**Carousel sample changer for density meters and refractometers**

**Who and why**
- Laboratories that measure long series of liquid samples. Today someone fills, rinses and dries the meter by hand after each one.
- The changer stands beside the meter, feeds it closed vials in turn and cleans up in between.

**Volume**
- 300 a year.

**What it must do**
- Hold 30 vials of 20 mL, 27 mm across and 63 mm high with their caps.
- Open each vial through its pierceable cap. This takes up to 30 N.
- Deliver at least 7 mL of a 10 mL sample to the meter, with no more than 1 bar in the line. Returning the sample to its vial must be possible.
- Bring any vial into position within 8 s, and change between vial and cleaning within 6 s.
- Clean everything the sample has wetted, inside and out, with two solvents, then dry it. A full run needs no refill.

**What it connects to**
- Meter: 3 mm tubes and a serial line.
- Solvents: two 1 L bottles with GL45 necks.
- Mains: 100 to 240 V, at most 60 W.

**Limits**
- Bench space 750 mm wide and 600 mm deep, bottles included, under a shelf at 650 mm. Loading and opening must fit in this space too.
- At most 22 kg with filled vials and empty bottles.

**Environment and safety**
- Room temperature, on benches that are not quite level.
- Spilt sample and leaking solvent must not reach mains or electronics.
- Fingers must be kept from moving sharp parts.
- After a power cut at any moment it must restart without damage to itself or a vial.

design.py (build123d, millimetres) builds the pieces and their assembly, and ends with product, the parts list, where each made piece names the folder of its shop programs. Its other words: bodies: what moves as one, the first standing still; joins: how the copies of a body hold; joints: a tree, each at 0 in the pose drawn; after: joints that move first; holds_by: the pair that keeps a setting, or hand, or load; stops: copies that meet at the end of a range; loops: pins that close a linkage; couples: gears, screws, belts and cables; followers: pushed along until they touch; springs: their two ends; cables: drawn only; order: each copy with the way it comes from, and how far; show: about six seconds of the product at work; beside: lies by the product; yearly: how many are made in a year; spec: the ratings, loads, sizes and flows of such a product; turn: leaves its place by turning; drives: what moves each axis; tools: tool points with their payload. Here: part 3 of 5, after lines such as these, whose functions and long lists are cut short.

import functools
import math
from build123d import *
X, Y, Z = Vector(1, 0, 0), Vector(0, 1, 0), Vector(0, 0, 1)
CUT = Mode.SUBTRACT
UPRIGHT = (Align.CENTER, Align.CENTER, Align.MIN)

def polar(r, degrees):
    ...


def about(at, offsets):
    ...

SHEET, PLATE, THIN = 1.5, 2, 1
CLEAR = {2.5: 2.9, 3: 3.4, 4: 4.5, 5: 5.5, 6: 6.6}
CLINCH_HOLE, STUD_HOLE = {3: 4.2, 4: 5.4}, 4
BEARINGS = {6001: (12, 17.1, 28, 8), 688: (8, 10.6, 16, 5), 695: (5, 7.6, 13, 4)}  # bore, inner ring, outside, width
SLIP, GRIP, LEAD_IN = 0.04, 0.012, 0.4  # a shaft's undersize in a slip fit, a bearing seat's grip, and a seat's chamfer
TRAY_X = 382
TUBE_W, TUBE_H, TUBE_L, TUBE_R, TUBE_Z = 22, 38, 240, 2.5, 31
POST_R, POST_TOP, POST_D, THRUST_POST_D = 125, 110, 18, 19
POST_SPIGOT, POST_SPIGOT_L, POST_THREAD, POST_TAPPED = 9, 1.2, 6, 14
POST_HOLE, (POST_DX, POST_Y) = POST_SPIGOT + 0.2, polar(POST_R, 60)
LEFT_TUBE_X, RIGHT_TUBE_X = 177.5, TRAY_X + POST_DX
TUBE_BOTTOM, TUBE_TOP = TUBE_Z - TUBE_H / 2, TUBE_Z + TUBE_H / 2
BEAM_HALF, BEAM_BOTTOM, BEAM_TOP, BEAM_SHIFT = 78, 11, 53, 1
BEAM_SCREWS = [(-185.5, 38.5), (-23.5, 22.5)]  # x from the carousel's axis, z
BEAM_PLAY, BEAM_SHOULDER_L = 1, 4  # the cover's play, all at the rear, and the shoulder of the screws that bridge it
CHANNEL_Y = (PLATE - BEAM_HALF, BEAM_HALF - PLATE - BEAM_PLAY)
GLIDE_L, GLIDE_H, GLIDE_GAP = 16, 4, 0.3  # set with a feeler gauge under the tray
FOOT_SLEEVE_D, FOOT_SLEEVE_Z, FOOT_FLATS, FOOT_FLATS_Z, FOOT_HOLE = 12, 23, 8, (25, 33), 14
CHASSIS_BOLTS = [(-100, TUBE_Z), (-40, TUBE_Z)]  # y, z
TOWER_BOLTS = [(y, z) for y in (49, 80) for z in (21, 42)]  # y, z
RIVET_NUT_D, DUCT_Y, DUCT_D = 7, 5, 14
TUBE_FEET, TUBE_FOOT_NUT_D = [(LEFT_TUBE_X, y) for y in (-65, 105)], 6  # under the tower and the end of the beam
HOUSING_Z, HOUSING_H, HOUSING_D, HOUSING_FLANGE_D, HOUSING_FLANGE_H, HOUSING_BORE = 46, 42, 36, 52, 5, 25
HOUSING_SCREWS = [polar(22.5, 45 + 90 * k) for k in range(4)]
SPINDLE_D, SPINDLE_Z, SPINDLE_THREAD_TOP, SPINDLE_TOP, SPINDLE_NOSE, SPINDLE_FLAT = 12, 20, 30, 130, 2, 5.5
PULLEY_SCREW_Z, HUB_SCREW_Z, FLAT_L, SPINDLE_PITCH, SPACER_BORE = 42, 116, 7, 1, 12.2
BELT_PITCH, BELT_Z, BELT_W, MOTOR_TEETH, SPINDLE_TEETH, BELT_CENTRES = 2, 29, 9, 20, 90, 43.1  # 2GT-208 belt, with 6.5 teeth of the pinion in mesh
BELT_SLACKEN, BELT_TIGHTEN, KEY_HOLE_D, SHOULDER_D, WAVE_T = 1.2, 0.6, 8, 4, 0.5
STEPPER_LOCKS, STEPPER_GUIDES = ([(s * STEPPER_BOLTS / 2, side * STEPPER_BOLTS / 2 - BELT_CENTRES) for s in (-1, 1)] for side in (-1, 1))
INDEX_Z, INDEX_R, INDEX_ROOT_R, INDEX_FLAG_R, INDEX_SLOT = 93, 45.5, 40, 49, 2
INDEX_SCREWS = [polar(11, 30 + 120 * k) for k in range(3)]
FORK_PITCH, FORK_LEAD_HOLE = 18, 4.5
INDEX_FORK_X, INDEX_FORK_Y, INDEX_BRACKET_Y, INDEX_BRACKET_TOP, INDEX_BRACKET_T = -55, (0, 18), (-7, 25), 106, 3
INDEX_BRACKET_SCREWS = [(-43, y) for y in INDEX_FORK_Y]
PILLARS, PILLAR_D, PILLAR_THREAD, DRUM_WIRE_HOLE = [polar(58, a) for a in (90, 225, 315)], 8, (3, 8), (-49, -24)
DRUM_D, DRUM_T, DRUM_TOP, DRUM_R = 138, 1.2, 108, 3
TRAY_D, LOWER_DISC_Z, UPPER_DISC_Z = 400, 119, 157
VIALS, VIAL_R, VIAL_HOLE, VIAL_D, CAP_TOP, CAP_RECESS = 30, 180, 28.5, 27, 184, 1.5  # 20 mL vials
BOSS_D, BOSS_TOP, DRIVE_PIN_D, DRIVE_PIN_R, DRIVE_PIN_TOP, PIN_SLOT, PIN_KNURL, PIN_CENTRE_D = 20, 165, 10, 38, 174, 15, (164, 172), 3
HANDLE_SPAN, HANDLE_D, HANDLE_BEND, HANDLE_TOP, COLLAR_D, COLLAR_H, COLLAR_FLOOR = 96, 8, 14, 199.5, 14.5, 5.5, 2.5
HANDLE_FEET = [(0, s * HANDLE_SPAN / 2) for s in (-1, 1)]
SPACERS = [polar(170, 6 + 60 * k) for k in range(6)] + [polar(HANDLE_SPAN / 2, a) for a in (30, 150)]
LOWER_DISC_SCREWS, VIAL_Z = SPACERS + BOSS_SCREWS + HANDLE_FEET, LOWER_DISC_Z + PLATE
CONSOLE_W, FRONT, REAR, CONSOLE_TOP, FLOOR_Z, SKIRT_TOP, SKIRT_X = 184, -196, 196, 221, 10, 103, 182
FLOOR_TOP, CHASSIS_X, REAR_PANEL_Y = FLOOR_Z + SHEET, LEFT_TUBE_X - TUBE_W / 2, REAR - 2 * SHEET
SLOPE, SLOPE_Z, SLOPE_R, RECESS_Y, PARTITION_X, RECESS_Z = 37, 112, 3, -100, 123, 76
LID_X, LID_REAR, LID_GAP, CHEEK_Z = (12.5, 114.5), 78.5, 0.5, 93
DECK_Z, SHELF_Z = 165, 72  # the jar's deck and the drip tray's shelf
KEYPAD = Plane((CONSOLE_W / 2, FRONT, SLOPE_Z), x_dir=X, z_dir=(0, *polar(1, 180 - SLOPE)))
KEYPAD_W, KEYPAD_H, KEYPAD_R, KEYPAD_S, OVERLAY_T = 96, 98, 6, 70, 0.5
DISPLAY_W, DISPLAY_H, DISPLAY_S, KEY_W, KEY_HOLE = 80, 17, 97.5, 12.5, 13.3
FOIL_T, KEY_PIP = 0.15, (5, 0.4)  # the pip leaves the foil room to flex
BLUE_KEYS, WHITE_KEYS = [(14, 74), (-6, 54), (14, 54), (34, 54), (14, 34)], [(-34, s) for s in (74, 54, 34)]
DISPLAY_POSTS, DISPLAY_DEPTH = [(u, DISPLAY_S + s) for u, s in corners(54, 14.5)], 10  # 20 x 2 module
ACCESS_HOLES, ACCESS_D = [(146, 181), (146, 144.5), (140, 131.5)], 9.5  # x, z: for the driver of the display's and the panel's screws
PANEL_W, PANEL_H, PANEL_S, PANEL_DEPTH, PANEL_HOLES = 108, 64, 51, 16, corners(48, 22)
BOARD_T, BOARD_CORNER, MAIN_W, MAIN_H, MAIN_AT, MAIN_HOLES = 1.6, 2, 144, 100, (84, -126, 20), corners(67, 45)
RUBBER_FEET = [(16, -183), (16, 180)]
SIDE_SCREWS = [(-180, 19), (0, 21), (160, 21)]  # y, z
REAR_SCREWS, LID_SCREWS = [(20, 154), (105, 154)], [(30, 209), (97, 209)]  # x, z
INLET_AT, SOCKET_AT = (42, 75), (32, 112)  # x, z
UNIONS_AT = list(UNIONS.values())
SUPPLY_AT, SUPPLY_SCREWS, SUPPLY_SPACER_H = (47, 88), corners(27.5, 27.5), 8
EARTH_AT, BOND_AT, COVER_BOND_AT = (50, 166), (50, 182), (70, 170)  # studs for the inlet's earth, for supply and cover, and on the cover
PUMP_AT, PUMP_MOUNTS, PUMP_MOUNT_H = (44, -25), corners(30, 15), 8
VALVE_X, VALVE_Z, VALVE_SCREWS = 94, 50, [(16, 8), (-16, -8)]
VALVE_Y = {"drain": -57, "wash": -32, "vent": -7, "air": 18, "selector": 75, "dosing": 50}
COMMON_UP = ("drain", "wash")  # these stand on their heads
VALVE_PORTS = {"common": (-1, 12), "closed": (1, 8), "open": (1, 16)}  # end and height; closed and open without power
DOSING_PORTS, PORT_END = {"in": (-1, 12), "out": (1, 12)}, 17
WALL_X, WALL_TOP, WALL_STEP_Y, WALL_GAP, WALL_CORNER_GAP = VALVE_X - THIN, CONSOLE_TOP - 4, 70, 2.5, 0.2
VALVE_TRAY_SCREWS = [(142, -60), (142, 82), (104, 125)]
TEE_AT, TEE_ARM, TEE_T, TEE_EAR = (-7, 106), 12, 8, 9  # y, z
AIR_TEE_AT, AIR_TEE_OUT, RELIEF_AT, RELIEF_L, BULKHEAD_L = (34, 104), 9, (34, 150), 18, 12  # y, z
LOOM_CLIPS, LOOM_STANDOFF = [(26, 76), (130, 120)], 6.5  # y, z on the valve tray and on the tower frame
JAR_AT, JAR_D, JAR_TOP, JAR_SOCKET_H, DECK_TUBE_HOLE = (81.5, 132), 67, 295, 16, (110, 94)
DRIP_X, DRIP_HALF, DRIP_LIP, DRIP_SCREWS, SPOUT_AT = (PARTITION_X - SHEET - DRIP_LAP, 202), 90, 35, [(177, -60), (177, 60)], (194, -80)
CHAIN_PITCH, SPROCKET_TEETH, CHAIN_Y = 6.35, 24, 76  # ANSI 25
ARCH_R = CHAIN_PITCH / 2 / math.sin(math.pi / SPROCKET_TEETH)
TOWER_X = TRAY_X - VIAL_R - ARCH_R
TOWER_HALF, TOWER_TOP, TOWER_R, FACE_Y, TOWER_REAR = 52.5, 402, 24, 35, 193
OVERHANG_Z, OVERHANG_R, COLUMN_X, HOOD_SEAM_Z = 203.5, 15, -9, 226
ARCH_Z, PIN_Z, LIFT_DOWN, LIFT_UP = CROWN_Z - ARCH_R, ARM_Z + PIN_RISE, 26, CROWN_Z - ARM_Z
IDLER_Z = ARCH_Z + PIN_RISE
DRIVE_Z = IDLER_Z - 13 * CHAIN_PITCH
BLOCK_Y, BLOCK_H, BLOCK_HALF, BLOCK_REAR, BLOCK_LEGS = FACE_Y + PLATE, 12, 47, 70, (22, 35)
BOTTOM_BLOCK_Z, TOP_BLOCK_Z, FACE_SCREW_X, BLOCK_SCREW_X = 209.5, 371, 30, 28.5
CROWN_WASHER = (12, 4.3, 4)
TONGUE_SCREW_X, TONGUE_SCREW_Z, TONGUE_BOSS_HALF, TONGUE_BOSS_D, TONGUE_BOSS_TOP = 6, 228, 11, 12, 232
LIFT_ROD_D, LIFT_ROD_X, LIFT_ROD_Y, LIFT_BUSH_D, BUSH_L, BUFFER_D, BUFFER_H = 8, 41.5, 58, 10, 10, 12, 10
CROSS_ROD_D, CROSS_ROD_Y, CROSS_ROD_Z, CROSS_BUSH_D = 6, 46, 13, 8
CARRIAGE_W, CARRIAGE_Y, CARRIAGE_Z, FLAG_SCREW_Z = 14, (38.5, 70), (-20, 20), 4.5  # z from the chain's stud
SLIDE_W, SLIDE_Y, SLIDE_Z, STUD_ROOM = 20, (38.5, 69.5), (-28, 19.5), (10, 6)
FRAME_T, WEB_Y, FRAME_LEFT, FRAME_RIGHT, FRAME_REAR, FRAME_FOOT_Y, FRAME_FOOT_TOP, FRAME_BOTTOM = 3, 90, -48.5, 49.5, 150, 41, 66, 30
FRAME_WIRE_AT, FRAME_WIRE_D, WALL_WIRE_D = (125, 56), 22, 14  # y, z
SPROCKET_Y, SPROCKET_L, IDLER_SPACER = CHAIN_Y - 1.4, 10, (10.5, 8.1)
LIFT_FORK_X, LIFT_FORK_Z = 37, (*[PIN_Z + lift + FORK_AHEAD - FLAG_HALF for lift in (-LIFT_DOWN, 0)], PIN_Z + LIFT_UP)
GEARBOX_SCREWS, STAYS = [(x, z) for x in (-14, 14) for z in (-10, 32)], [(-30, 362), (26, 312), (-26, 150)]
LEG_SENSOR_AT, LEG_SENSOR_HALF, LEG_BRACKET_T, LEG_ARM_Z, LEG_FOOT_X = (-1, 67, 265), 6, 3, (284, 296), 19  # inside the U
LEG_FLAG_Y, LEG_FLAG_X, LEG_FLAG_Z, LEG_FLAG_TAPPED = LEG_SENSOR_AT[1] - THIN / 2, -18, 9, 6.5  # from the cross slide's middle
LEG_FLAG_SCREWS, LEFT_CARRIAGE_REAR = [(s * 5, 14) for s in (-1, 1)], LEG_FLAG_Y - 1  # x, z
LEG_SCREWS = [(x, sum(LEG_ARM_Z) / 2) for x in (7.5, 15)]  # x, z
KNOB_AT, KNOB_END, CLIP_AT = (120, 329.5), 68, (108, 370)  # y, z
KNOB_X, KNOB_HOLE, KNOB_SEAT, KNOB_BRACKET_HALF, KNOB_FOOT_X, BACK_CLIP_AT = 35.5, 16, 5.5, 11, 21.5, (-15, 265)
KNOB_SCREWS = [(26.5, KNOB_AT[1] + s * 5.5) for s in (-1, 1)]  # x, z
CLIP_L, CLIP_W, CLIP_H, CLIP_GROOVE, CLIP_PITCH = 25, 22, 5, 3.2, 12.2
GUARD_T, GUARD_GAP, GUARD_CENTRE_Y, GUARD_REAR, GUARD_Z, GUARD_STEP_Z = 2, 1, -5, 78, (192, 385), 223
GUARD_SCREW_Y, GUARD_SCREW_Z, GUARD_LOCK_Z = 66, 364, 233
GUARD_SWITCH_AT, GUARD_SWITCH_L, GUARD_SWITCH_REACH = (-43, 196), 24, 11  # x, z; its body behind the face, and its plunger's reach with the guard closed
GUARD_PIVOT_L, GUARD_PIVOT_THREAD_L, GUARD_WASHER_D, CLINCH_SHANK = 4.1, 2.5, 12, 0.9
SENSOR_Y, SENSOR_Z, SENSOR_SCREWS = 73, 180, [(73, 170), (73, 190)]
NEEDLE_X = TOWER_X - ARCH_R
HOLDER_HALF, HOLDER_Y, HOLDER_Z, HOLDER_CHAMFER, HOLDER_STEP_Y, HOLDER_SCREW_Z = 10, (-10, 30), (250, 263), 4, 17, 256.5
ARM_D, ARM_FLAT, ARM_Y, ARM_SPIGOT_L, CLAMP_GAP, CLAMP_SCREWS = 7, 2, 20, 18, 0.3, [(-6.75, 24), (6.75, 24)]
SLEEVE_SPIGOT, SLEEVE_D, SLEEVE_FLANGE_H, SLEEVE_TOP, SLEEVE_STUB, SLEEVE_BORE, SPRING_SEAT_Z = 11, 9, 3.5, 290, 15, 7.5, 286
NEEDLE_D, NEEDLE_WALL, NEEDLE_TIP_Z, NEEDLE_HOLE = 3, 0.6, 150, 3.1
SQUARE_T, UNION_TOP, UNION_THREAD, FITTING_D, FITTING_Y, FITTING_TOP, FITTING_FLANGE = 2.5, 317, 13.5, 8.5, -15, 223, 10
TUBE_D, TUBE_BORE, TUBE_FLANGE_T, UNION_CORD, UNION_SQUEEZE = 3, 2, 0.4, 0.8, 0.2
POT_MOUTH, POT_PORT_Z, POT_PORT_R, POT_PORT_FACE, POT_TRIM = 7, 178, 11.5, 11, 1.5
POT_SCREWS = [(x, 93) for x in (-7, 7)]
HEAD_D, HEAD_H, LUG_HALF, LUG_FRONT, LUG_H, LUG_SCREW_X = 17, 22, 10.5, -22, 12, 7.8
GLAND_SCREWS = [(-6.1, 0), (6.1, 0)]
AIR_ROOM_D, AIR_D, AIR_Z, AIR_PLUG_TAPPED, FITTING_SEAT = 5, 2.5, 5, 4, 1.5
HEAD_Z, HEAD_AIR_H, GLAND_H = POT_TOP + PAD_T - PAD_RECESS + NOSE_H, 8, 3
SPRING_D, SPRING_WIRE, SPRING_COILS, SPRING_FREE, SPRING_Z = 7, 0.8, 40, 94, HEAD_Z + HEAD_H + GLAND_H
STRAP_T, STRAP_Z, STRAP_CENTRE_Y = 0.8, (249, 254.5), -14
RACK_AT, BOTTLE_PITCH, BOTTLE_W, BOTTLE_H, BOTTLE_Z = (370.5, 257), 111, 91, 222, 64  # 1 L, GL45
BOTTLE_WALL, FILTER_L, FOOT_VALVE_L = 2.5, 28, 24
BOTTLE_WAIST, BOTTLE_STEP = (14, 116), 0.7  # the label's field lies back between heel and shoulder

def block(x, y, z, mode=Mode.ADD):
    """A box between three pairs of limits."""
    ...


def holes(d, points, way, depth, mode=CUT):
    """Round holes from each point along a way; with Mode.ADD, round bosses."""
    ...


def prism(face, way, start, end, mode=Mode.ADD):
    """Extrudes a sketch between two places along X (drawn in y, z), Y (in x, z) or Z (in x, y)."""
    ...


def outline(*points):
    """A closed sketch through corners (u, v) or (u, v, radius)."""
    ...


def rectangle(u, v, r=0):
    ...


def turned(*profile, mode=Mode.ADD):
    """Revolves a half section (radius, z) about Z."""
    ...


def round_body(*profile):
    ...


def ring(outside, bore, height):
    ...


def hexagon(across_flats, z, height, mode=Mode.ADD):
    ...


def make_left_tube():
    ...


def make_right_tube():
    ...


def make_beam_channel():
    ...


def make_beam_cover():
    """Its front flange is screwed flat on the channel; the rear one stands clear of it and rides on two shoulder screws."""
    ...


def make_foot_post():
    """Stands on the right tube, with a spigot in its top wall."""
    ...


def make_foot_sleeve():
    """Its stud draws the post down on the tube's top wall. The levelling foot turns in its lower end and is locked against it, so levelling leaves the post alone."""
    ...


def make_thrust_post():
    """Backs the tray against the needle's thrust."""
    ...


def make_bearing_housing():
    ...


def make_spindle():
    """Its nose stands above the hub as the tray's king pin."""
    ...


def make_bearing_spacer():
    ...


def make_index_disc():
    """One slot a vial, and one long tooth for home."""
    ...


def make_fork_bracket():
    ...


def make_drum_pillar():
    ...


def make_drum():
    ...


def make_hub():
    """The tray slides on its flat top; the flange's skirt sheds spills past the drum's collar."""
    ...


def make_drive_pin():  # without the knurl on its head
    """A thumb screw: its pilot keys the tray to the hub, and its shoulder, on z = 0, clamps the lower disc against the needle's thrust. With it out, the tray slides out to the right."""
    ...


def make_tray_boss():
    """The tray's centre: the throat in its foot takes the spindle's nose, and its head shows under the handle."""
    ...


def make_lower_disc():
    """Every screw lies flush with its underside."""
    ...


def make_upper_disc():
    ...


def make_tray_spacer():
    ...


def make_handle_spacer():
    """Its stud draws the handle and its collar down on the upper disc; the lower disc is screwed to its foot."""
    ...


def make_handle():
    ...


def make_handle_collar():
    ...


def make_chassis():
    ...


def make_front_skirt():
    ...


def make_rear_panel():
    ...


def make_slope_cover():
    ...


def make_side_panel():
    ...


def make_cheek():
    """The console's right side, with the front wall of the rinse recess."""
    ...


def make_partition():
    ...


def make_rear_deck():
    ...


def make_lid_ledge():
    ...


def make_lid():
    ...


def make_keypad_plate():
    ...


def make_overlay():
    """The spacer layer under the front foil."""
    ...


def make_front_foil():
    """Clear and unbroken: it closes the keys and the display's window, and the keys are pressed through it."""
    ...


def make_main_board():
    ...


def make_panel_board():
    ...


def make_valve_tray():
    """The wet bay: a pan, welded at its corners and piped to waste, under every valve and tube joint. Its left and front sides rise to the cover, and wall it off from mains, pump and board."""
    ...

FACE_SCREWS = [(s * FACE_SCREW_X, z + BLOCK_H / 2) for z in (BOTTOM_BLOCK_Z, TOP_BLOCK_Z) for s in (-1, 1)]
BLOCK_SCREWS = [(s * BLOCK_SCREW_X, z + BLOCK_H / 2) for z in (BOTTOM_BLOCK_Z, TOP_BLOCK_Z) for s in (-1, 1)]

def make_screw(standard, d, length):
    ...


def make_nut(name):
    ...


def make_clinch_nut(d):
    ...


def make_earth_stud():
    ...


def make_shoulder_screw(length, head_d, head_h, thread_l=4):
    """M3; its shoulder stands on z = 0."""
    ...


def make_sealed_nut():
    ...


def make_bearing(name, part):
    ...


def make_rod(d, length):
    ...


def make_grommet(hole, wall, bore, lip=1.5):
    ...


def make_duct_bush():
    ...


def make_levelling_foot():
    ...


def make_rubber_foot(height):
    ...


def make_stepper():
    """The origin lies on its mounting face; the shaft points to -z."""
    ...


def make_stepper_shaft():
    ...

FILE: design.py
def pulley_r(teeth):
    return teeth * BELT_PITCH / math.tau - 0.25


def pulley_rim(teeth):
    with BuildSketch(Plane.XY.offset(BELT_Z - 1)) as rim:
        Circle(pulley_r(teeth))
        with PolarLocations(pulley_r(teeth) - 0.15, teeth, start_angle=90):
            Circle(0.6, mode=CUT)
    return rim.sketch


def make_spindle_pulley():
    with BuildPart() as piece:
        extrude(pulley_rim(SPINDLE_TEETH), BELT_W + 2)
        turned((0, BELT_Z), (13, BELT_Z), (13, HOUSING_Z - 1), (8.25, HOUSING_Z - 1), (8.25, HOUSING_Z), (0, HOUSING_Z))
        Hole(SPINDLE_D / 2 + 0.01, 2 * HOUSING_Z)
        holes(4, [(0, 0, PULLEY_SCREW_Z)], -X, 13)
    return piece.part


def make_motor_pulley():
    top = BELT_Z + BELT_W + 1
    with BuildPart() as piece:
        extrude(pulley_rim(MOTOR_TEETH), BELT_W + 2)
        holes(16, [(0, 0, BELT_Z - 1)], -Z, 1, Mode.ADD)
        holes(16, [(0, 0, top)], Z, 8, Mode.ADD)
        Hole(2.51, 2 * HOUSING_Z + 10)
        holes(3, [(0, 0, top + 4)], X, 8)
    return piece.part


def make_belt():
    big, small, motor = pulley_r(SPINDLE_TEETH), pulley_r(MOTOR_TEETH), Vector(0, -BELT_CENTRES)
    lean = math.degrees(math.asin((big - small) / BELT_CENTRES))

    def loop(grow):
        a, b, c, d = (centre + Vector(polar(r + grow, angle)) for centre, r, angle in ((Vector(), big, -lean), (Vector(), big, 180 + lean), (motor, small, 180 + lean), (motor, small, -lean)))
        return Face(Wire([Edge.make_three_point_arc(a, (0, big + grow), b), Edge.make_line(b, c), Edge.make_three_point_arc(c, motor - Y * (small + grow), d), Edge.make_line(d, a)]))

    teeth = [Vector(polar(big - 0.1, 90 + k * 360 / SPINDLE_TEETH)) for k in range(-30, 31)] + [motor + Vector(polar(small - 0.1, 270 + k * 360 / MOTOR_TEETH)) for k in range(-3, 4)]
    for angle in (-lean, 180 + lean):
        start, end = Vector(polar(big - 0.1, angle)), motor + Vector(polar(small - 0.1, angle))
        teeth += [start + (end - start) * (k / 18) for k in range(3, 17)]
    with BuildPart() as piece:
        with BuildSketch(Plane.XY.offset(BELT_Z)):
            add(loop(0.65))
            add(loop(0), mode=CUT)
            with Locations(*teeth):
                Circle(0.5)
        extrude(amount=BELT_W)
    return piece.part


def make_gearmotor():
    """The origin lies on its mounting face, on the output's axis; the motor stands up along z."""
    with BuildPart() as piece:
        prism(rectangle((-20, 20), (-20, 38), 4), Y, 0, 38)
        holes(31, [(0, 21.5, 38)], Z, 57, Mode.ADD)
        holes(14, [(0, 0, 0)], -Y, 2, Mode.ADD)
        holes(8.04, [(0, -2, 0)], Y, 22)
        holes(4, [(x, 0, z) for x, z in GEARBOX_SCREWS], Y, 8)
    return piece.part


def make_gearmotor_shaft():
    with BuildPart() as piece:
        holes(8, [(0, -19, 0)], Y, 38.9, Mode.ADD)
        block((-4, 4), (-19, -4), (3.5, 4), CUT)
    return piece.part

def sprocket(bore, hub_d, length):
    with BuildSketch(Plane.XZ) as plate:
        Circle(ARCH_R + 1.7)
        with PolarLocations(ARCH_R, SPROCKET_TEETH):
            Circle(1.7, mode=CUT)
            Polygon((0, -1.7), (3, -2.9), (3, 2.9), (0, 1.7), align=None, mode=CUT)
    extrude(plate.sketch, -2 * (CHAIN_Y - SPROCKET_Y))
    holes(hub_d, [(0, 0, 0)], Y, length, Mode.ADD)
    holes(bore, [(0, 0, 0)], Y, length)


def make_drive_sprocket():
    with BuildPart() as piece:
        sprocket(8.02, 20, SPROCKET_L + 2)
        holes(4, [(0, SPROCKET_L - 1.5, 0)], Z, 10)
    return piece.part


def make_idler_sprocket():
    with BuildPart() as piece:
        sprocket(BEARINGS[688][2] - GRIP, 24, SPROCKET_L)
    return piece.part


def chain_plate(a, b):
    along = (b - a).normalized()
    return Plane((a + b) / 2, x_dir=along, z_dir=Z) * rectangle((-CHAIN_PITCH / 2 - 2.8, CHAIN_PITCH / 2 + 2.8), (-2.8, 2.8), 2.8)


def make_chain():
    """Fifty links; the origin lies in its middle plane."""
    step = 360 / SPROCKET_TEETH
    pins = [Vector(0, IDLER_Z) + Vector(polar(ARCH_R, k * step)) for k in range(13)] + [Vector(-ARCH_R, IDLER_Z - k * CHAIN_PITCH) for k in range(1, 13)]
    pins += [Vector(0, IDLER_Z + DRIVE_Z) - p for p in pins]
    with BuildPart() as piece:
        for first, near, far in ((0, 1.6, 2.35), (1, 2.4, 3.15)):
            plates = Sketch([chain_plate(a, b) for a, b in zip(pins[first::2], (pins[1:] + pins[:1])[first::2])])
            prism(plates, Y, near, far)
            prism(plates, Y, -far, -near)
        holes(2.3, [(p.X, -3.9, p.Y) for p in pins], Y, 7.8, Mode.ADD)
        holes(3.3, [(p.X, -1.6, p.Y) for p in pins], Y, 3.2, Mode.ADD)
    return piece.part


def make_stud_link():
    """The chain's attachment plate, whose chamfered stud slips into the cross slide's bearing."""
    with BuildPart() as piece:
        prism(chain_plate(Vector(0, -CHAIN_PITCH / 2), Vector(0, CHAIN_PITCH / 2)), Y, -5.1, -3.9)
        holes(7, [(0, -5.1, 0)], -Y, CHAIN_Y - 5.1 - SLIDE_Y[1], Mode.ADD)
        with Locations(Plane((0, -5.1, 0), z_dir=-Y).location):
            add(make_rod(BEARINGS[695][0], CHAIN_Y - 0.3 - SLIDE_Y[1]))
    return piece.part


def make_fork():
    with BuildPart() as piece:
        prism(rectangle((-12.5, 12.5), (-3, 3), 1), Z, 0, 3)
        block((-6, 6), (-3, 3), (0, 14))
        block((-2.5, 2.5), (-3, 3), (5, 14), CUT)
        holes(3.2, [(s * FORK_PITCH / 2, 0) for s in (-1, 1)], Z, 3)
    return piece.part


def make_leg_sensor():
    """A fork whose slot runs along its flange."""
    half = LEG_SENSOR_HALF
    with BuildPart() as piece:
        prism(rectangle((-12.5, 12.5), (-half, half), 1), Z, 0, 3)
        block((-3, 3), (-half, half), (0, 14))
        block((-3, 3), (-2.5, 2.5), (5, 14), CUT)
        holes(3.2, [(s * FORK_PITCH / 2, 0) for s in (-1, 1)], Z, 3)
    return piece.part


def make_guard_switch():
    """Its shoulder lies on z = 0, behind the tower's face; the plunger is drawn as the closed guard presses it."""
    return round_body((0, -GUARD_SWITCH_L), (7, -GUARD_SWITCH_L), (7, 0), (5, 0), (5, 8.5), (2.5, 8.5), (2.5, GUARD_SWITCH_REACH), (0, GUARD_SWITCH_REACH))


def make_vial_sensor():
    with BuildPart() as piece:
        prism(rectangle((-14, 14), (-9, 9), 1.5), Z, 0, 11)
        holes(3.2, [(z - SENSOR_Z, 0) for y, z in SENSOR_SCREWS], Z, 11)
        holes(8, [(0, 0, 11)], -Z, 0.6)
    return piece.part


def solenoid_unit(length, ports):
    with BuildPart() as piece:
        prism(rectangle((-20, 20), (-12, 12), 1), Z, 0, 2)
        block((-12, 12), (-12, 12), (2, 20))
        Cylinder(11, length, align=UPRIGHT)
        for end, z in ports.values():
            holes(6, [(end * PORT_END, 0, z)], -X * end, 6, Mode.ADD)
            holes(3, [(end * PORT_END, 0, z)], -X * end, 8)
        holes(CLEAR[3], VALVE_SCREWS, Z, 2)
    return piece.part


def make_valve():
    return solenoid_unit(48, VALVE_PORTS)


def make_dosing_pump():
    return solenoid_unit(62, DOSING_PORTS)


def make_mixing_tee():
    """Air comes in at +x and solvent at +y, each through a check valve."""
    with BuildPart() as piece:
        prism(rectangle((-5, 5), (-TEE_EAR - 4, 5), 1), Z, 0, TEE_T)
        for d, mode in ((7, Mode.ADD), (3, CUT)):
            holes(d, [(-TEE_ARM, 0, TEE_T / 2)], X, 2 * TEE_ARM, mode)
            holes(d, [(0, 0, TEE_T / 2)], Y, TEE_ARM, mode)
        holes(CLEAR[3], [(0, -TEE_EAR, 0)], Z, TEE_T)
    return piece.part


def make_pump():
    with BuildPart() as piece:
        prism(rectangle((-35, 35), (-20, 20), 3), Z, 0, 2)
        block((-26, 4), (-16, 16), (2, 56))
        holes(22, [(4, 0, 18)], X, 38, Mode.ADD)
        holes(7, [(-11, s * 8, 56) for s in (-1, 1)], Z, 9, Mode.ADD)  # push-in ports
        holes(TUBE_D, [(-11, s * 8, 56) for s in (-1, 1)], Z, 9)
        holes(CLEAR[3], PUMP_MOUNTS, Z, 2)
    return piece.part


def make_pump_mount():
    return round_body((0, -5), (1.5, -5), (1.5, 0), (4, 0), (4, PUMP_MOUNT_H), (1.5, PUMP_MOUNT_H), (1.5, 3), (0, 3))


def make_supply():
    with BuildPart() as piece:
        block((-41, 41), (-49.5, 49.5), (0, 30))
        block((-37, 37), (37, 49.5), (18, 30), CUT)  # covered terminal strip
        with Locations((0, -6, 30)):
            with GridLocations(8, 0, 9, 1):
                Box(3, 64, 2, mode=CUT)
        holes(3, SUPPLY_SCREWS, Z, 5)
    return piece.part


def make_inlet():
    """Its flange lies on z = 0, outside the panel."""
    with BuildPart() as piece:
        prism(rectangle((-35, 35), (-16, 16), 3), Z, 0, 2.5)
        prism(rectangle((-23.5, 23.5), (-13.75, 13.75), 1.5), Z, -38, 0)
        prism(outline((-21, -9.5), (3, -9.5), (3, 4), (-2, 9.5), (-16, 9.5), (-21, 4)), Z, -14, 2.5, CUT)
        for x, y in ((-16, -2), (-2, -2), (-9, 2)):
            block((x - 1, x + 1), (y - 2, y + 2), (-14, -1))
        block((9, 20), (-8, 8), (2.5, 5.5))  # mains switch
        holes(CLEAR[3], [(-30, 0), (30, 0)], Z, 2.5)
    return piece.part


def make_bulkhead(thread, flange, length, bore):
    with BuildPart() as piece:
        hexagon(flange, 0, 4)
        holes(thread, [(0, 0, 0)], -Z, length, Mode.ADD)
        holes(thread - 2, [(0, 0, 4)], Z, 6, Mode.ADD)
        holes(bore, [(0, 0, 10)], -Z, length + 10)
    return piece.part


def make_air_tee():
    """Its branch passes the wall; its run lies along x."""
    with BuildPart() as piece:
        hexagon(14, 0, 4)
        holes(10, [(0, 0, -BULKHEAD_L)], Z, BULKHEAD_L + AIR_TEE_OUT + 5, Mode.ADD)
        for d, mode in ((8, Mode.ADD), (TUBE_D, CUT)):
            holes(d, [(-TEE_ARM, 0, AIR_TEE_OUT)], X, 2 * TEE_ARM, mode)
        holes(TUBE_BORE, [(0, 0, -BULKHEAD_L)], Z, BULKHEAD_L + AIR_TEE_OUT)
        holes(TUBE_D, [(0, 0, -BULKHEAD_L)], Z, BULKHEAD_L)
    return piece.part


def make_earth_lug():
    with BuildPart() as piece:
        Cylinder(4, 0.8, align=UPRIGHT)
        block((-14, -3), (-2, 2), (0, 0.8))
        block((-16, -9), (-2, 2), (0, 4))
        Hole(2.15)
    return piece.part


def make_potentiometer():
    return round_body((0, -11), (8.5, -11), (8.5, 0), (3.5, 0), (3.5, 5), (3.02, 5), (3.02, -6), (0, -6))


def make_potentiometer_shaft():
    return round_body((0, -5.9), (3, -5.9), (3, 13.5), (2.5, 14), (0, 14))


def make_knob():
    """It pushes on through the hood."""
    length = KNOB_END - KNOB_X - KNOB_SEAT
    with BuildPart() as piece:
        turned((3.4, 0), (7.2, 0), (7.2, length - 2), (6.6, length, 0.5), (0, length), (0, 14 - KNOB_SEAT), (3, 14 - KNOB_SEAT), (3, 0.4))
        with Locations((0, 0, length - 9.5)):
            with PolarLocations(7.5, 16):
                Cylinder(0.7, 10, align=UPRIGHT, mode=CUT)
    return piece.part


def make_display():
    """Its board's face lies on z = 0."""
    with BuildPart() as piece:
        block((-58, 58), (-18.5, 18.5), (-BOARD_T, 0))
        block((-48.5, 48.5), (-13, 13), (0, DISPLAY_DEPTH - SHEET - 0.2))
        prism(rectangle((0.2 - DISPLAY_W / 2, DISPLAY_W / 2 - 0.2), (0.2 - DISPLAY_H / 2, DISPLAY_H / 2 - 0.2), 1.8), Z, 0, DISPLAY_DEPTH - 0.3)
        holes(3.5, [(u, s - DISPLAY_S) for u, s in DISPLAY_POSTS], -Z, BOARD_T)
    return piece.part


def make_key_switch():
    """Stands on the panel board."""
    with BuildPart() as piece:
        block((-6, 6), (-6, 6), (0, 3.8))
        Cylinder(3, PANEL_DEPTH - 1, align=UPRIGHT)
    return piece.part


def make_key_cap():
    """Lies under the front foil, which its pip touches."""
    with BuildPart() as piece:
        prism(rectangle((-KEY_W / 2, KEY_W / 2), (-KEY_W / 2, KEY_W / 2), 1.2), Z, -5, OVERLAY_T - KEY_PIP[1])
        with Locations((0, 0, OVERLAY_T - KEY_PIP[1])):
            Cone(KEY_W / 2 - 0.5, KEY_PIP[0] / 2, KEY_PIP[1], align=UPRIGHT)
        holes(6, [(0, 0, -1)], -Z, 4)
    return piece.part


def make_vial():
    r, top = VIAL_D / 2, CAP_TOP - VIAL_Z - 3
    return round_body((0, 0), (r, 0, 2), (r, 39, 4), (10.5, 43.5, 2), (10.5, top), (8.5, top), (8.5, 43, 2), (r - 1.1, 38, 3), (r - 1.1, 1.4, 1), (0, 1.4))


def make_vial_cap():  # the membrane as the needle leaves it, and no thread
    """Its top lies on z = 0."""
    r = VIAL_D / 2
    with BuildPart() as piece:
        turned((NEEDLE_HOLE / 2, -CAP_RECESS), (8.4, -CAP_RECESS, 1), (9.3, 0, 0.8), (11, 0, 1), (11.6, -2.5, 0.8), (r, -3.2, 1.6), (r, -18.5), (10.5, -18.5), (10.5, -3), (5, -3), (4, -CAP_RECESS - 0.5), (NEEDLE_HOLE / 2, -CAP_RECESS - 0.5))
        with Locations((0, 0, -18.5)):
            with PolarLocations(r + 3.9, 36):
                Cylinder(4, 13, align=UPRIGHT, mode=CUT)
    return piece.part


def make_sample():  # 10 mL of liquid as a solid, less what the needle displaces
    r = VIAL_D / 2 - 1.1
    return round_body((0, 1.4), (r, 1.4, 1), (r, 22), (2.3, 22), (2.3, 2.2), (0, 2.2))


def bottle_shape(wall):
    half, neck = BOTTLE_W / 2 - wall, 23.5 - 2 * wall
    with BuildPart() as shape:
        turned((0, wall), (55 - wall, wall, 8), (55 - wall, 112 - wall, 60), (42.5 - wall, 153 - wall, 28), (neck + 0.5, 168, 10), (neck, 176), (neck, BOTTLE_H - 7 + wall), (0, BOTTLE_H - 7 + wall))
        prism(rectangle((-half, half), (-half, half), 20 - wall), Z, 0, BOTTLE_H, Mode.INTERSECT)
    return shape.part


def make_bottle():
    with BuildPart() as piece:
        add(bottle_shape(0))
        turned((20, 179), (28, 181, 2), (28, 186.5, 2), (20, 188))  # pouring bead
        turned((22.5, 190), (30, 190), (30, BOTTLE_H), (22.5, BOTTLE_H), mode=CUT)  # GL45 neck
        (low, high), half = BOTTLE_WAIST, BOTTLE_W / 2 - BOTTLE_STEP
        prism(rectangle((-BOTTLE_W, BOTTLE_W), (-BOTTLE_W, BOTTLE_W)) - rectangle((-half, half), (-half, half), 20 - BOTTLE_STEP), Z, low, high, CUT)
        add(bottle_shape(BOTTLE_WALL), mode=CUT)
    return piece.part


def make_bottle_cap():
    """Its top lies on z = 0."""
    with BuildPart() as piece:
        turned((3, -4), (15.5, -4), (16.5, 0), (24.3, 0, 3), (24.6, -27), (25.6, -27.5), (25.6, -31), (22.5, -31), (22.5, -7), (6, -7), (6, -11), (3, -11))
        with Locations((0, 0, -28)):
            with PolarLocations(24.3, 10):
                Cylinder(1.2, 22, align=UPRIGHT)
    return piece.part


def make_cap_fitting():
    """The play round its tube vents the bottle."""
    with BuildPart() as piece:
        hexagon(11.5, 0, 5)
        holes(6, [(0, 0, -8)], Z, 21, Mode.ADD)
        holes(TUBE_D + 0.3, [(0, 0, -8)], Z, 21)
    return piece.part


def make_solvent_filter():
    return round_body((0, 0), (6, 0, 1), (6, 22), (3, 24), (3, FILTER_L), (TUBE_D / 2, FILTER_L), (TUBE_D / 2, 16), (1, 16), (1, 6), (0, 6))


def make_foot_valve():
    """Its stem sits in the filter. Its spring holds back twice a full bottle's head, so no joint can siphon; the dosing pump draws it open."""
    r = TUBE_D / 2
    return round_body((1, -10), (r, -10), (r, 0), (4.5, 0), (4.5, 16), (3, 18), (3, FOOT_VALVE_L), (r, FOOT_VALVE_L), (r, 14), (1, 14))


JAR_Z, JAR_LID_H = DECK_Z + JAR_SOCKET_H, 10


def make_jar():
    r, top = JAR_D / 2, JAR_TOP - JAR_LID_H - JAR_Z
    return round_body((2, -7), (8, -7), (8, 0), (r - 0.5, 0, 4), (r, top), (r - 1.8, top), (r - 2, 2, 3), (2, 2))


def make_jar_lid():
    """Air comes in through the filter in its rim."""
    r = JAR_D / 2
    with BuildPart() as piece:
        turned((0, JAR_LID_H + 0.8), (r, JAR_LID_H - 0.5, 1.5), (r, 0), (r - 1.85, 0), (r - 1.85, -8), (r - 3.5, -8), (r - 3.5, JAR_LID_H - 2.5), (0, JAR_LID_H - 1.5))
        holes(3, [(0, r, 4)], -Y, 5)
    return piece.part


def make_silica_gel():  # the beads as one body
    r = JAR_D / 2 - 2.05
    return round_body((0, 2), (r, 2, 3.2), (r, 86), (0, 86))


# ================================================================ places
def on(points, way, frame=Location(), across=None):
    """A place at each point, with z along the way."""
    return [frame * Plane(p, x_dir=across, z_dir=way).location for p in points]


CAROUSEL, TOWER, NEEDLE, RACK = Pos(TRAY_X, 0, 0), Pos(TOWER_X, 0, 0), Pos(NEEDLE_X, 0, 0), Pos(*RACK_AT, 0)
PANEL = KEYPAD.location * Pos(0, 0, -SHEET)
MOTOR = CAROUSEL * Pos(0, -BELT_CENTRES, 0)
FOOT_POSTS = [(RIGHT_TUBE_X, s * POST_Y) for s in (-1, 1)]
LIFT_RODS = [(s * LIFT_ROD_X, LIFT_ROD_Y) for s in (-1, 1)]
BOTTLES = about(RACK_AT, [(s * BOTTLE_PITCH / 2, 0) for s in (-1, 1)])
BOTTLE_TOP, FOOT_VALVE_Z = BOTTLE_Z + BOTTLE_H, BOTTLE_Z + BOTTLE_WALL + FILTER_L
STATIONS = [CAROUSEL * Rot(0, 0, 180 + k * 360 / VIALS) * Pos(VIAL_R, 0, 0) for k in range(VIALS)]
REAR_FACE, WEB_BACK, BLOCK_TOP = REAR_PANEL_Y + SHEET, WEB_Y + FRAME_T, BOTTOM_BLOCK_Z + BLOCK_H
GUARD_X, PUMP_Z = TOWER_HALF + GUARD_GAP + GUARD_T, FLOOR_TOP + PUMP_MOUNT_H
SOLENOIDS = [on([(VALVE_X, y, VALVE_Z)], X, across=-Z if name in COMMON_UP else Z)[0] for name, y in VALVE_Y.items()]
DRAIN, WASH, VENT, AIR, SELECTOR, DOSING = SOLENOIDS
TEE = on([(VALVE_X, *TEE_AT)], X, across=Y)[0]
POSTS, GLIDE_Z = FOOT_POSTS + [(TRAY_X - POST_R, 0)], LOWER_DISC_Z - GLIDE_GAP - GLIDE_H
EARTH_STUDS = on([(x, y, FLOOR_Z) for x, y in (EARTH_AT, BOND_AT)], Z, across=X) + on([(*COVER_BOND_AT, DECK_Z)], -Z, across=X)
CONSOLE_LOOM_X, TOWER_LOOM_X = WALL_X - LOOM_STANDOFF, TOWER_X + FRAME_LEFT + FRAME_T + LOOM_STANDOFF
INDEX_FORKS = on([(INDEX_FORK_X, y, INDEX_Z + THIN / 2) for y in INDEX_FORK_Y], X, CAROUSEL, Z)
LIFT_FORKS = on([(LIFT_FORK_X, WEB_Y, z) for z in LIFT_FORK_Z], -Y, TOWER, X)
INLET = on([(INLET_AT[0], REAR_FACE, INLET_AT[1])], Y, across=-X)[0]
KNOB = on([(KNOB_X, *KNOB_AT)], X, TOWER)[0]
LEG_SENSOR = on([LEG_SENSOR_AT], X, TOWER, Z)[0]
TUBE_CLIPS = on([(-TOWER_HALF, *CLIP_AT)], -X, TOWER, Z) + on([(BACK_CLIP_AT[0], TOWER_REAR + SHEET, BACK_CLIP_AT[1])], Y, TOWER, Z)
GUARD_PIVOTS = [on([(s * TOWER_HALF, GUARD_SCREW_Y, GUARD_SCREW_Z)], X * s, TOWER)[0] for s in (-1, 1)]
STEPPER_GUIDE_SCREWS = on([(x, y, BEAM_TOP) for x, y in STEPPER_GUIDES], -Z, CAROUSEL)
SUPPLY_Z, POT_PORT = FLOOR_TOP + SUPPLY_SPACER_H, (NEEDLE_X, -POT_PORT_R, POT_PORT_Z)


def fork_screws(forks):
    return [fork * Pos(s * FORK_PITCH / 2, 0, 3) for fork in forks for s in (-1, 1)]


def valve_screws(valves):
    return [valve * Pos(u, v, 2) for valve in valves for u, v in VALVE_SCREWS]


def beam_screws(y, way):
    return on([(x, y, z) for x, z in BEAM_SCREWS], way, CAROUSEL)


# Screws: standard, diameter, length, finish, places. Set screws, shoulder screws and the spindle's and the idler's nuts take medium threadlocker, the air plug thread sealant.
STEEL, BLACK = "stainless steel", "blackened steel"
SCREWS = {
    "Chassis bolt": ("ISO4762", 5, 10, STEEL, on([(CHASSIS_X - SHEET, y, z) for y, z in CHASSIS_BOLTS], -X)),
    "Tower bolt": ("ISO4762", 5, 12, STEEL, on([(CHASSIS_X - SHEET - FRAME_T, y, z) for y, z in TOWER_BOLTS], -X)),
    "Foot screw": ("ISO7045", 4, 10, STEEL, on([(x, y, 5) for x, y in RUBBER_FEET], -Z)),
    "Tube foot screw": ("ISO7045", 4, 16, STEEL, on([(x, y, 5) for x, y in TUBE_FEET], -Z)),
    "Beam screw": ("ISO7045", 3, 6, BLACK, beam_screws(-BEAM_HALF, -Y)),
    "Post screw": ("ISO4762", 6, 12, STEEL, on([(-POST_R, 0, BEAM_TOP - PLATE)], -Z, CAROUSEL)),
    "Housing screw": ("ISO4762", 4, 8, STEEL, on([(x, y, BEAM_TOP) for x, y in HOUSING_SCREWS], Z, CAROUSEL)),
    "Stepper screw": ("ISO4762", 3, 6, STEEL, on([(x, y, BEAM_TOP - PLATE) for x, y in STEPPER_LOCKS], -Z, CAROUSEL)),
    "Index screw": ("ISO7045", 3, 5, STEEL, on([(x, y, INDEX_Z + THIN) for x, y in INDEX_SCREWS], Z, CAROUSEL)),
    "Bracket screw": ("ISO7045", 3, 5, STEEL, on([(x, y, BEAM_TOP - PLATE) for x, y in INDEX_BRACKET_SCREWS], -Z, CAROUSEL)),
    "Index fork screw": ("ISO7045", 3, 6, STEEL, fork_screws(INDEX_FORKS)),
    "Pillar screw": ("ISO7045", 3, 8, STEEL, on([(x, y, BEAM_TOP - PLATE) for x, y in PILLARS], -Z, CAROUSEL)),
    "Drum screw": ("ISO7380", 3, 8, BLACK, on([(x, y, DRUM_TOP) for x, y in PILLARS], Z, CAROUSEL)),
    "Pulley set screw": ("ISO4026", 4, 6, BLACK, on([(-SPINDLE_FLAT - 6, 0, PULLEY_SCREW_Z)], -X, CAROUSEL)),
    "Pinion set screw": ("ISO4026", 3, 4, BLACK, on([(6, 0, BELT_Z + BELT_W + 5)], X, MOTOR)),
    "Hub set screw": ("ISO4026", 4, 8, STEEL, on([(-SPINDLE_FLAT - 8, 0, HUB_SCREW_Z)], -X, CAROUSEL)),
    "Upper disc screw": ("ISO10642", 2.5, 8, STEEL, on([(x, y, UPPER_DISC_Z + PLATE) for x, y in SPACERS], Z, CAROUSEL)),
    "Lower disc screw": ("ISO10642", 2.5, 8, STEEL, on([(x, y, LOWER_DISC_Z) for x, y in LOWER_DISC_SCREWS], -Z, CAROUSEL)),
    "Side screw": ("ISO7380", 3, 6, STEEL, on([(0, y, z) for y, z in SIDE_SCREWS], -X)),
    "Rear screw": ("ISO7045", 3, 6, STEEL, on([(x, REAR, z) for x, z in REAR_SCREWS], Y)),
    "Lid screw": ("ISO7045", 3, 6, STEEL, on([(x, LID_REAR, z) for x, z in LID_SCREWS], Y)),
    "Inlet screw": ("ISO7045", 3, 8, STEEL, [INLET * Pos(s * 30, 0, 2.5) for s in (-1, 1)]),
    "Supply screw": ("ISO7045", 3, 14, STEEL, on([(x, y, FLOOR_Z) for x, y in about(SUPPLY_AT, SUPPLY_SCREWS)], -Z)),
    "Main board screw": ("ISO7045", 3, 6, STEEL, on([(x, y, MAIN_AT[2] + BOARD_T) for x, y in about(MAIN_AT, MAIN_HOLES)], Z)),
    "Panel board screw": ("ISO7045", 3, 6, STEEL, on([(u, s, -PANEL_DEPTH - BOARD_T) for u, s in about((0, PANEL_S), PANEL_HOLES)], -Z, PANEL)),
    "Display screw": ("ISO7045", 3, 6, STEEL, on([(u, s, -DISPLAY_DEPTH - BOARD_T) for u, s in DISPLAY_POSTS], -Z, PANEL)),
    "Pump screw": ("ISO7045", 3, 6, STEEL, on([(x, y, PUMP_Z + 2) for x, y in about(PUMP_AT, PUMP_MOUNTS)], Z)),
    "Valve tray screw": ("ISO7045", 3, 6, STEEL, on([(x, y, FLOOR_Z) for x, y in VALVE_TRAY_SCREWS], -Z)),
    "Console valve screw": ("ISO7045", 3, 6, STEEL, valve_screws(SOLENOIDS)),
    "Tee screw": ("ISO7045", 3, 12, STEEL, [TEE * Pos(0, -TEE_EAR, TEE_T)]),
    "Drip tray screw": ("ISO7380", 3, 6, STEEL, on([(x, y, SHELF_Z + THIN) for x, y in DRIP_SCREWS], Z)),
    "Face screw": ("ISO4762", 4, 12, STEEL, on([(x, FACE_Y - 0.8, z) for x, z in FACE_SCREWS], -Y, TOWER)),
    "Crown screw": ("ISO4762", 4, 16, STEEL, on([(0, FACE_Y - CROWN_WASHER[2] - 0.8, TOP_BLOCK_Z + BLOCK_H / 2)], -Y, TOWER)),
    "Tongue screw": ("ISO7045", 2.5, 8, STEEL, on([(s * TONGUE_SCREW_X, FACE_Y, TONGUE_SCREW_Z) for s in (-1, 1)], -Y, TOWER)),
    "Block screw": ("ISO4762", 4, 12, STEEL, on([(x, WEB_BACK, z) for x, z in BLOCK_SCREWS], Y, TOWER)),
    "Lift rod set screw": ("ISO4026", 3, 6, BLACK, on([(x, y + LIFT_ROD_D / 2 + 6, z + BLOCK_H / 2) for z in (BOTTOM_BLOCK_Z, TOP_BLOCK_Z) for x, y in LIFT_RODS], Y, TOWER)),
    "Cross rod set screw": ("ISO4026", 3, 4, BLACK, on([(x, CROSS_ROD_Y - CROSS_ROD_D / 2 - 4, PIN_Z + s * CROSS_ROD_Z) for x, y in LIFT_RODS for s in (-1, 1)], -Y, TOWER)),
    "Flag screw": ("ISO7380", 3, 6, STEEL, on([(LIFT_ROD_X, CARRIAGE_Y[1] + THIN, PIN_Z + s * FLAG_SCREW_Z) for s in (-1, 1)], Y, TOWER)),
    "Lift fork screw": ("ISO7045", 3, 6, STEEL, fork_screws(LIFT_FORKS)),
    "Leg flag screw": ("ISO7380", 3, 6, STEEL, on([(x, LEG_FLAG_Y + THIN, PIN_Z + z) for x, z in LEG_FLAG_SCREWS], Y, NEEDLE)),
    "Leg sensor screw": ("ISO7045", 3, 6, STEEL, fork_screws([LEG_SENSOR])),
    "Leg bracket screw": ("ISO7045", 3, 6, STEEL, on([(x, WEB_Y - LEG_BRACKET_T, z) for x, z in LEG_SCREWS], -Y, TOWER)),
    "Knob bracket screw": ("ISO7045", 3, 5, STEEL, on([(x, WEB_Y, z) for x, z in KNOB_SCREWS], -Y, TOWER)),
    "Gearmotor screw": ("ISO4017", 4, 10, STEEL, on([(x, WEB_Y - 0.8, DRIVE_Z + z) for x, z in GEARBOX_SCREWS], -Y, TOWER)),  # a spanner reaches them behind the sprocket
    "Sprocket set screw": ("ISO4026", 4, 6, BLACK, on([(0, SPROCKET_Y + SPROCKET_L - 1.5, DRIVE_Z + 9.5)], Z, TOWER)),
    "Tower back screw": ("ISO7045", 4, 8, STEEL, on([(x, TOWER_REAR + SHEET, z) for x, z in STAYS], Y, TOWER)),
    "Clip screw": ("ISO4762", 3, 10, STEEL, [clip * Pos(0, 0, CLIP_H) for clip in TUBE_CLIPS]),
    "Sensor screw": ("ISO7045", 3, 16, STEEL, on([(COLUMN_X + SHEET + 11, y, z) for y, z in SENSOR_SCREWS], X, TOWER)),
    "Pot bracket screw": ("ISO7045", 4, 8, STEEL, on([(x, FACE_Y - PLATE, z) for x, z in POT_SCREWS], -Y, NEEDLE)),
    "Clamp screw": ("ISO7045", 2.5, 12, STEEL, on([(x, y, HOLDER_Z[1]) for x, y in CLAMP_SCREWS], Z, NEEDLE)),
    "Strap screw": ("ISO7045", 3, 5, STEEL, on([(HOLDER_HALF + STRAP_T, 0, HOLDER_SCREW_Z)], X, NEEDLE)),
    "Sleeve set screw": ("ISO4026", 3, 4, STEEL, on([(-(SLEEVE_SPIGOT - SLIP) / 2 - 4, 0, HOLDER_SCREW_Z)], -X, NEEDLE)),
    "Fitting screw": ("ISO7045", 2.5, 6, STEEL, on([(s * LUG_SCREW_X, FITTING_Y, HEAD_Z + LUG_H + THIN) for s in (-1, 1)], Z, NEEDLE)),
    "Gland screw": ("ISO7045", 2.5, 8, STEEL, on([(x, y, SPRING_Z) for x, y in GLAND_SCREWS], Z, NEEDLE)),
    "Air plug": ("ISO4026", 3, 3, STEEL, on([(0, LUG_FRONT, HEAD_Z + AIR_Z)], -Y, NEEDLE)),
}

# Self-clinching nuts: the sheet that they are pressed into, thread, places
CLINCH_NUTS = {
    "Channel nut": ("Beam channel-1", 3, beam_screws(CHANNEL_Y[0] + SHEET, Y) + beam_screws(CHANNEL_Y[1] - SHEET, -Y)),
    "Floor nut": ("Chassis-1", 4, on([(x, y, FLOOR_TOP) for x, y in RUBBER_FEET], Z)),
    "Chassis nut": ("Chassis-1", 3, on([(x, y, FLOOR_Z) for x, y in about(PUMP_AT, PUMP_MOUNTS)] + [(x, y, SHELF_Z - SHEET) for x, y in DRIP_SCREWS], -Z) + on([(2 * SHEET, y, z) for y, z in SIDE_SCREWS[1:]], X)),
    "Skirt nut": ("Front skirt-1", 3, on([(2 * SHEET, *SIDE_SCREWS[0])], X)),
    "Rear panel nut": ("Rear panel-1", 3, on([(x, REAR_PANEL_Y, z) for x, z in REAR_SCREWS + about(INLET_AT, [(-30, 0), (30, 0)])], -Y)),
    "Deck nut": ("Rear deck-1", 3, on([(x, LID_REAR - 2 * SHEET, z) for x, z in LID_SCREWS], -Y)),
    "Valve tray nut": ("Valve tray-1", 3, on([(WALL_X, y - v, VALVE_Z + u) for y in VALVE_Y.values() for u, v in VALVE_SCREWS] + [(WALL_X, TEE_AT[0], TEE_AT[1] - TEE_EAR)], -X)),
    "Face nut": ("Tower face-1", 4, on([(x, BLOCK_Y, z) for x, z in POT_SCREWS], Y, NEEDLE)),
    "Hood nut": ("Hood-1", 3, on([(SHEET - TOWER_HALF, y, z) for y, z in ((GUARD_SCREW_Y, GUARD_SCREW_Z), (GUARD_SCREW_Y, GUARD_LOCK_Z), CLIP_AT)], X, TOWER) + on([(TOWER_HALF - SHEET, GUARD_SCREW_Y, GUARD_SCREW_Z)], -X, TOWER)),
    "Back nut": ("Tower back-1", 3, on([(BACK_CLIP_AT[0], TOWER_REAR, BACK_CLIP_AT[1])], -Y, TOWER)),
    "Column nut": ("Column cover-1", 3, on([(COLUMN_X - SHEET, y, z) for y, z in SENSOR_SCREWS], -X, TOWER)),
}
STANDOFFS = {
    "Main board standoff": ("Chassis-1", MAIN_AT[2] - FLOOR_Z, on([(x, y, FLOOR_Z) for x, y in about(MAIN_AT, MAIN_HOLES)], Z)),
    "Panel standoff": ("Keypad plate-1", PANEL_DEPTH, on(about((0, PANEL_S), PANEL_HOLES), -Z, PANEL)),
    "Display standoff": ("Keypad plate-1", DISPLAY_DEPTH, on(DISPLAY_POSTS, -Z, PANEL)),
}


def screws(name):
    standard, d, length, finish, places = SCREWS[name]
    return [place * make_screw(standard, d, length) for place in places]


def clinch_nuts(name):
    return [place * make_clinch_nut(CLINCH_NUTS[name][1]) for place in CLINCH_NUTS[name][2]]


def standoffs(name):
    return at(STANDOFFS[name][2], ring(CLINCH_HOLE[3], 3, STANDOFFS[name][1]))


def at(places, piece):
    return [place * piece for place in places]


if __name__ == "__main__":
    assembly = Compound(children=[
        Pos(LEFT_TUBE_X, 0, TUBE_Z) * make_left_tube(),  # Left tube-1
        Pos(RIGHT_TUBE_X, 0, TUBE_Z) * make_right_tube(),  # Right tube-1
        CAROUSEL * make_beam_channel(),  # Beam channel-1
        CAROUSEL * make_beam_cover(),  # Beam cover-1
        *at(beam_screws(CHANNEL_Y[1] - SHEET + CLINCH_SHANK, Y), make_shoulder_screw(BEAM_SHOULDER_L, 7, 2.4)),  # Beam shoulder screw
        *at(on([(CHASSIS_X, y, z) for y, z in CHASSIS_BOLTS + TOWER_BOLTS], X), ring(RIVET_NUT_D, 5, 12)),  # Rivet nut
        *at(on([(CHASSIS_X - SHEET, DUCT_Y, TUBE_Z)], X), make_duct_bush()),  # Duct bush
        *at(on([(x, y, TUBE_TOP) for x, y in FOOT_POSTS], Z), make_foot_post()),  # Foot post
        Pos(TRAY_X - POST_R, 0, BEAM_TOP) * make_thrust_post(),  # Thrust post-1
        *at(on([(x, y, GLIDE_Z) for x, y in POSTS], Z), make_screw("ISO4017", POST_THREAD, GLIDE_L)),  # Glide
        *at(on([(x, y, POST_TOP) for x, y in POSTS], Z), make_nut("ISO4035 M6")),  # Glide nut
        *at(on([(x, y, FOOT_SLEEVE_Z) for x, y in FOOT_POSTS], Z), make_foot_sleeve()),  # Foot sleeve
        *at(on(FOOT_POSTS, Z), make_levelling_foot()),  # Levelling foot
        *at(on([(x, y, FOOT_SLEEVE_Z) for x, y in FOOT_POSTS], -Z), make_nut("ISO4032 M5")),  # Foot locknut
        *at(on(RUBBER_FEET, Z), make_rubber_foot(FLOOR_Z)),  # Rubber foot
        *at(on(TUBE_FEET, Z), make_rubber_foot(TUBE_BOTTOM)),  # Tube foot
        *at(on([(x, y, TUBE_BOTTOM) for x, y in TUBE_FEET], Z), ring(TUBE_FOOT_NUT_D, 4, 11)),  # Foot rivet nut
        CAROUSEL * Pos(0, 0, HOUSING_Z) * make_bearing_housing(),  # Bearing housing-1
        *at(on([(0, 0, z) for z in (HOUSING_Z, HOUSING_Z + HOUSING_H - 8)], Z, CAROUSEL), make_bearing(6001, "outer")),  # Spindle bearing outer
        *at(on([(0, 0, z) for z in (HOUSING_Z, HOUSING_Z + HOUSING_H - 8)], Z, CAROUSEL), make_bearing(6001, "inner")),  # Spindle bearing inner
        CAROUSEL * Pos(0, 0, HOUSING_Z + 8) * make_bearing_spacer(),  # Bearing spacer-1
        CAROUSEL * make_spindle(),  # Spindle-1
        CAROUSEL * make_spindle_pulley(),  # Spindle pulley-1
        CAROUSEL * Pos(0, 0, BELT_Z - 7) * make_nut("ISO4035 M12x1"),  # Spindle nut-1
        MOTOR * Pos(0, 0, BEAM_TOP) * make_stepper(),  # Stepper-1
        MOTOR * Pos(0, 0, BEAM_TOP) * make_stepper_shaft(),  # Stepper shaft-1
        *at(STEPPER_GUIDE_SCREWS, make_shoulder_screw(PLATE + WAVE_T, 7, 2.4)),  # Stepper guide screw
        *at([place * Pos(0, 0, PLATE) for place in STEPPER_GUIDE_SCREWS] + [pivot * Pos(0, 0, GUARD_GAP + GUARD_T) for pivot in GUARD_PIVOTS], ring(9, 4.3, WAVE_T)),  # Wave washer
        MOTOR * make_motor_pulley(),  # Motor pulley-1
        CAROUSEL * make_belt(),  # Belt-1
        CAROUSEL * Pos(0, 0, INDEX_Z) * make_index_disc(),  # Index disc-1
        CAROUSEL * make_fork_bracket(),  # Fork bracket-1
        *at(INDEX_FORKS, make_fork()),  # Index fork
        CAROUSEL * Pos(*DRUM_WIRE_HOLE, BEAM_TOP - PLATE) * make_grommet(10, PLATE, 8),  # Drum grommet-1
        *at(on([(x, y, BEAM_TOP) for x, y in PILLARS], Z, CAROUSEL), make_drum_pillar()),  # Drum pillar
        CAROUSEL * make_drum(),  # Drum-1
        CAROUSEL * make_hub(),  # Hub-1
        CAROUSEL * Pos(DRIVE_PIN_R, 0, VIAL_Z) * make_drive_pin(),  # Drive pin-1
        CAROUSEL * Pos(0, 0, VIAL_Z) * make_tray_boss(),  # Tray boss-1
        CAROUSEL * Pos(0, 0, LOWER_DISC_Z) * make_lower_disc(),  # Lower disc-1
        CAROUSEL * Pos(0, 0, UPPER_DISC_Z) * make_upper_disc(),  # Upper disc-1
        *at(on([(x, y, VIAL_Z) for x, y in SPACERS], Z, CAROUSEL), make_tray_spacer()),  # Tray spacer
        *at(on([(x, y, VIAL_Z) for x, y in HANDLE_FEET], Z, CAROUSEL), make_handle_spacer()),  # Handle spacer
        *at(on([(x, y, UPPER_DISC_Z + PLATE) for x, y in HANDLE_FEET], Z, CAROUSEL), make_handle_collar()),  # Handle collar
        CAROUSEL * Pos(0, 0, UPPER_DISC_Z + PLATE + COLLAR_FLOOR) * make_handle(),  # Handle-1
        *at([place * Pos(0, 0, VIAL_Z) for place in STATIONS], make_vial()),  # Vial
        *at([place * Pos(0, 0, CAP_TOP) for place in STATIONS], make_vial_cap()),  # Vial cap
        *at([place * Pos(0, 0, VIAL_Z) for place in STATIONS], make_sample()),  # Sample
        Location() * make_chassis(),  # Chassis-1
        Location() * make_front_skirt(),  # Front skirt-1
        Location() * make_rear_panel(),  # Rear panel-1
        Location() * make_slope_cover(),  # Slope cover-1
        Location() * make_side_panel(),  # Side panel-1
        Location() * make_cheek(),  # Cheek-1
        *at(on([(x, RECESS_Y, z) for x, z in ACCESS_HOLES], -Y), make_grommet(ACCESS_D, SHEET, 0)),  # Blind grommet
        Location() * make_partition(),  # Partition-1
        Location() * make_rear_deck(),  # Rear deck-1
        Pos(sum(LID_X) / 2, RECESS_Y, CONSOLE_TOP - 2 * SHEET) * make_lid_ledge(),  # Lid ledge-1
        Location() * make_lid(),  # Lid-1
        PANEL * make_keypad_plate(),  # Keypad plate-1
        PANEL * make_overlay(),  # Overlay-1
        PANEL * Pos(0, 0, OVERLAY_T) * make_front_foil(),  # Front foil-1
        PANEL * Pos(0, DISPLAY_S, -DISPLAY_DEPTH) * make_display(),  # Display-1
        PANEL * Pos(0, PANEL_S, -PANEL_DEPTH - BOARD_T) * make_panel_board(),  # Panel board-1
        *at([PANEL * Pos(u, s, -PANEL_DEPTH) for u, s in BLUE_KEYS + WHITE_KEYS], make_key_switch()),  # Key switch
        *at([PANEL * Pos(u, s, 0) for u, s in BLUE_KEYS], make_key_cap()),  # Blue key
        *at([PANEL * Pos(u, s, 0) for u, s in WHITE_KEYS], make_key_cap()),  # White key
        Pos(*MAIN_AT) * make_main_board(),  # Main board-1
        Pos(*SUPPLY_AT, SUPPLY_Z) * make_supply(),  # Supply-1
        *at(on([(x, y, FLOOR_TOP) for x, y in about(SUPPLY_AT, SUPPLY_SCREWS)], Z), ring(8, 3.2, SUPPLY_SPACER_H)),  # Supply spacer
        INLET * make_inlet(),  # Mains inlet-1
        *at(EARTH_STUDS, make_earth_stud()),  # Earth stud
        *at([stud * Pos(0, 0, SHEET) for stud in EARTH_STUDS], make_earth_lug()),  # Earth lug
        *at([stud * Pos(0, 0, SHEET + 0.8) for stud in EARTH_STUDS], ring(8, 4.3, 0.5)),  # Earth washer
        *at([stud * Pos(0, 0, SHEET + 1.3) for stud in EARTH_STUDS], make_nut("ISO4032 M4")),  # Earth nut
        *at(on([(SOCKET_AT[0], REAR_FACE, SOCKET_AT[1])], Y), make_bulkhead(12, 16, 12, 7)),  # Data socket
        *at(on([(SOCKET_AT[0], REAR_PANEL_Y, SOCKET_AT[1])], -Y), make_nut("ISO4035 M12x1")),  # Socket nut
        *at(on([(x, REAR_FACE, z) for x, z in UNIONS_AT], Y), make_bulkhead(10, 14, BULKHEAD_L, 3)),  # Tube union
        *at(on([(x, REAR_PANEL_Y, z) for x, z in UNIONS_AT], -Y) + on([(WALL_X, *RELIEF_AT)], -X) + on([(VALVE_X, *AIR_TEE_AT)], X), make_nut("ISO4035 M10x1")),  # Union nut
        *at(on([(VALVE_X, *RELIEF_AT)], X), make_bulkhead(10, 16, RELIEF_L, 3)),  # Relief valve
        *at(on([(WALL_X, *AIR_TEE_AT)], -X, across=Y), make_air_tee()),  # Air tee
        *at(on([(x, y, FLOOR_TOP) for x, y in about(PUMP_AT, PUMP_MOUNTS)], Z), make_pump_mount()),  # Pump mount
        Pos(*PUMP_AT, PUMP_Z) * make_pump(),  # Air pump-1
        Location() * make_valve_tray(),  # Valve tray-1
        *at(on([(x, y, FLOOR_TOP + THIN) for x, y in VALVE_TRAY_SCREWS], Z), make_sealed_nut()),  # Pan nut
        *at(on([(WALL_X, *FRAME_WIRE_AT)], X), make_grommet(WALL_WIRE_D, THIN, 11)),  # Wall grommet
        *at([DRAIN, WASH, VENT, AIR, SELECTOR], make_valve()),  # Valve
        DOSING * make_dosing_pump(),  # Dosing pump-1
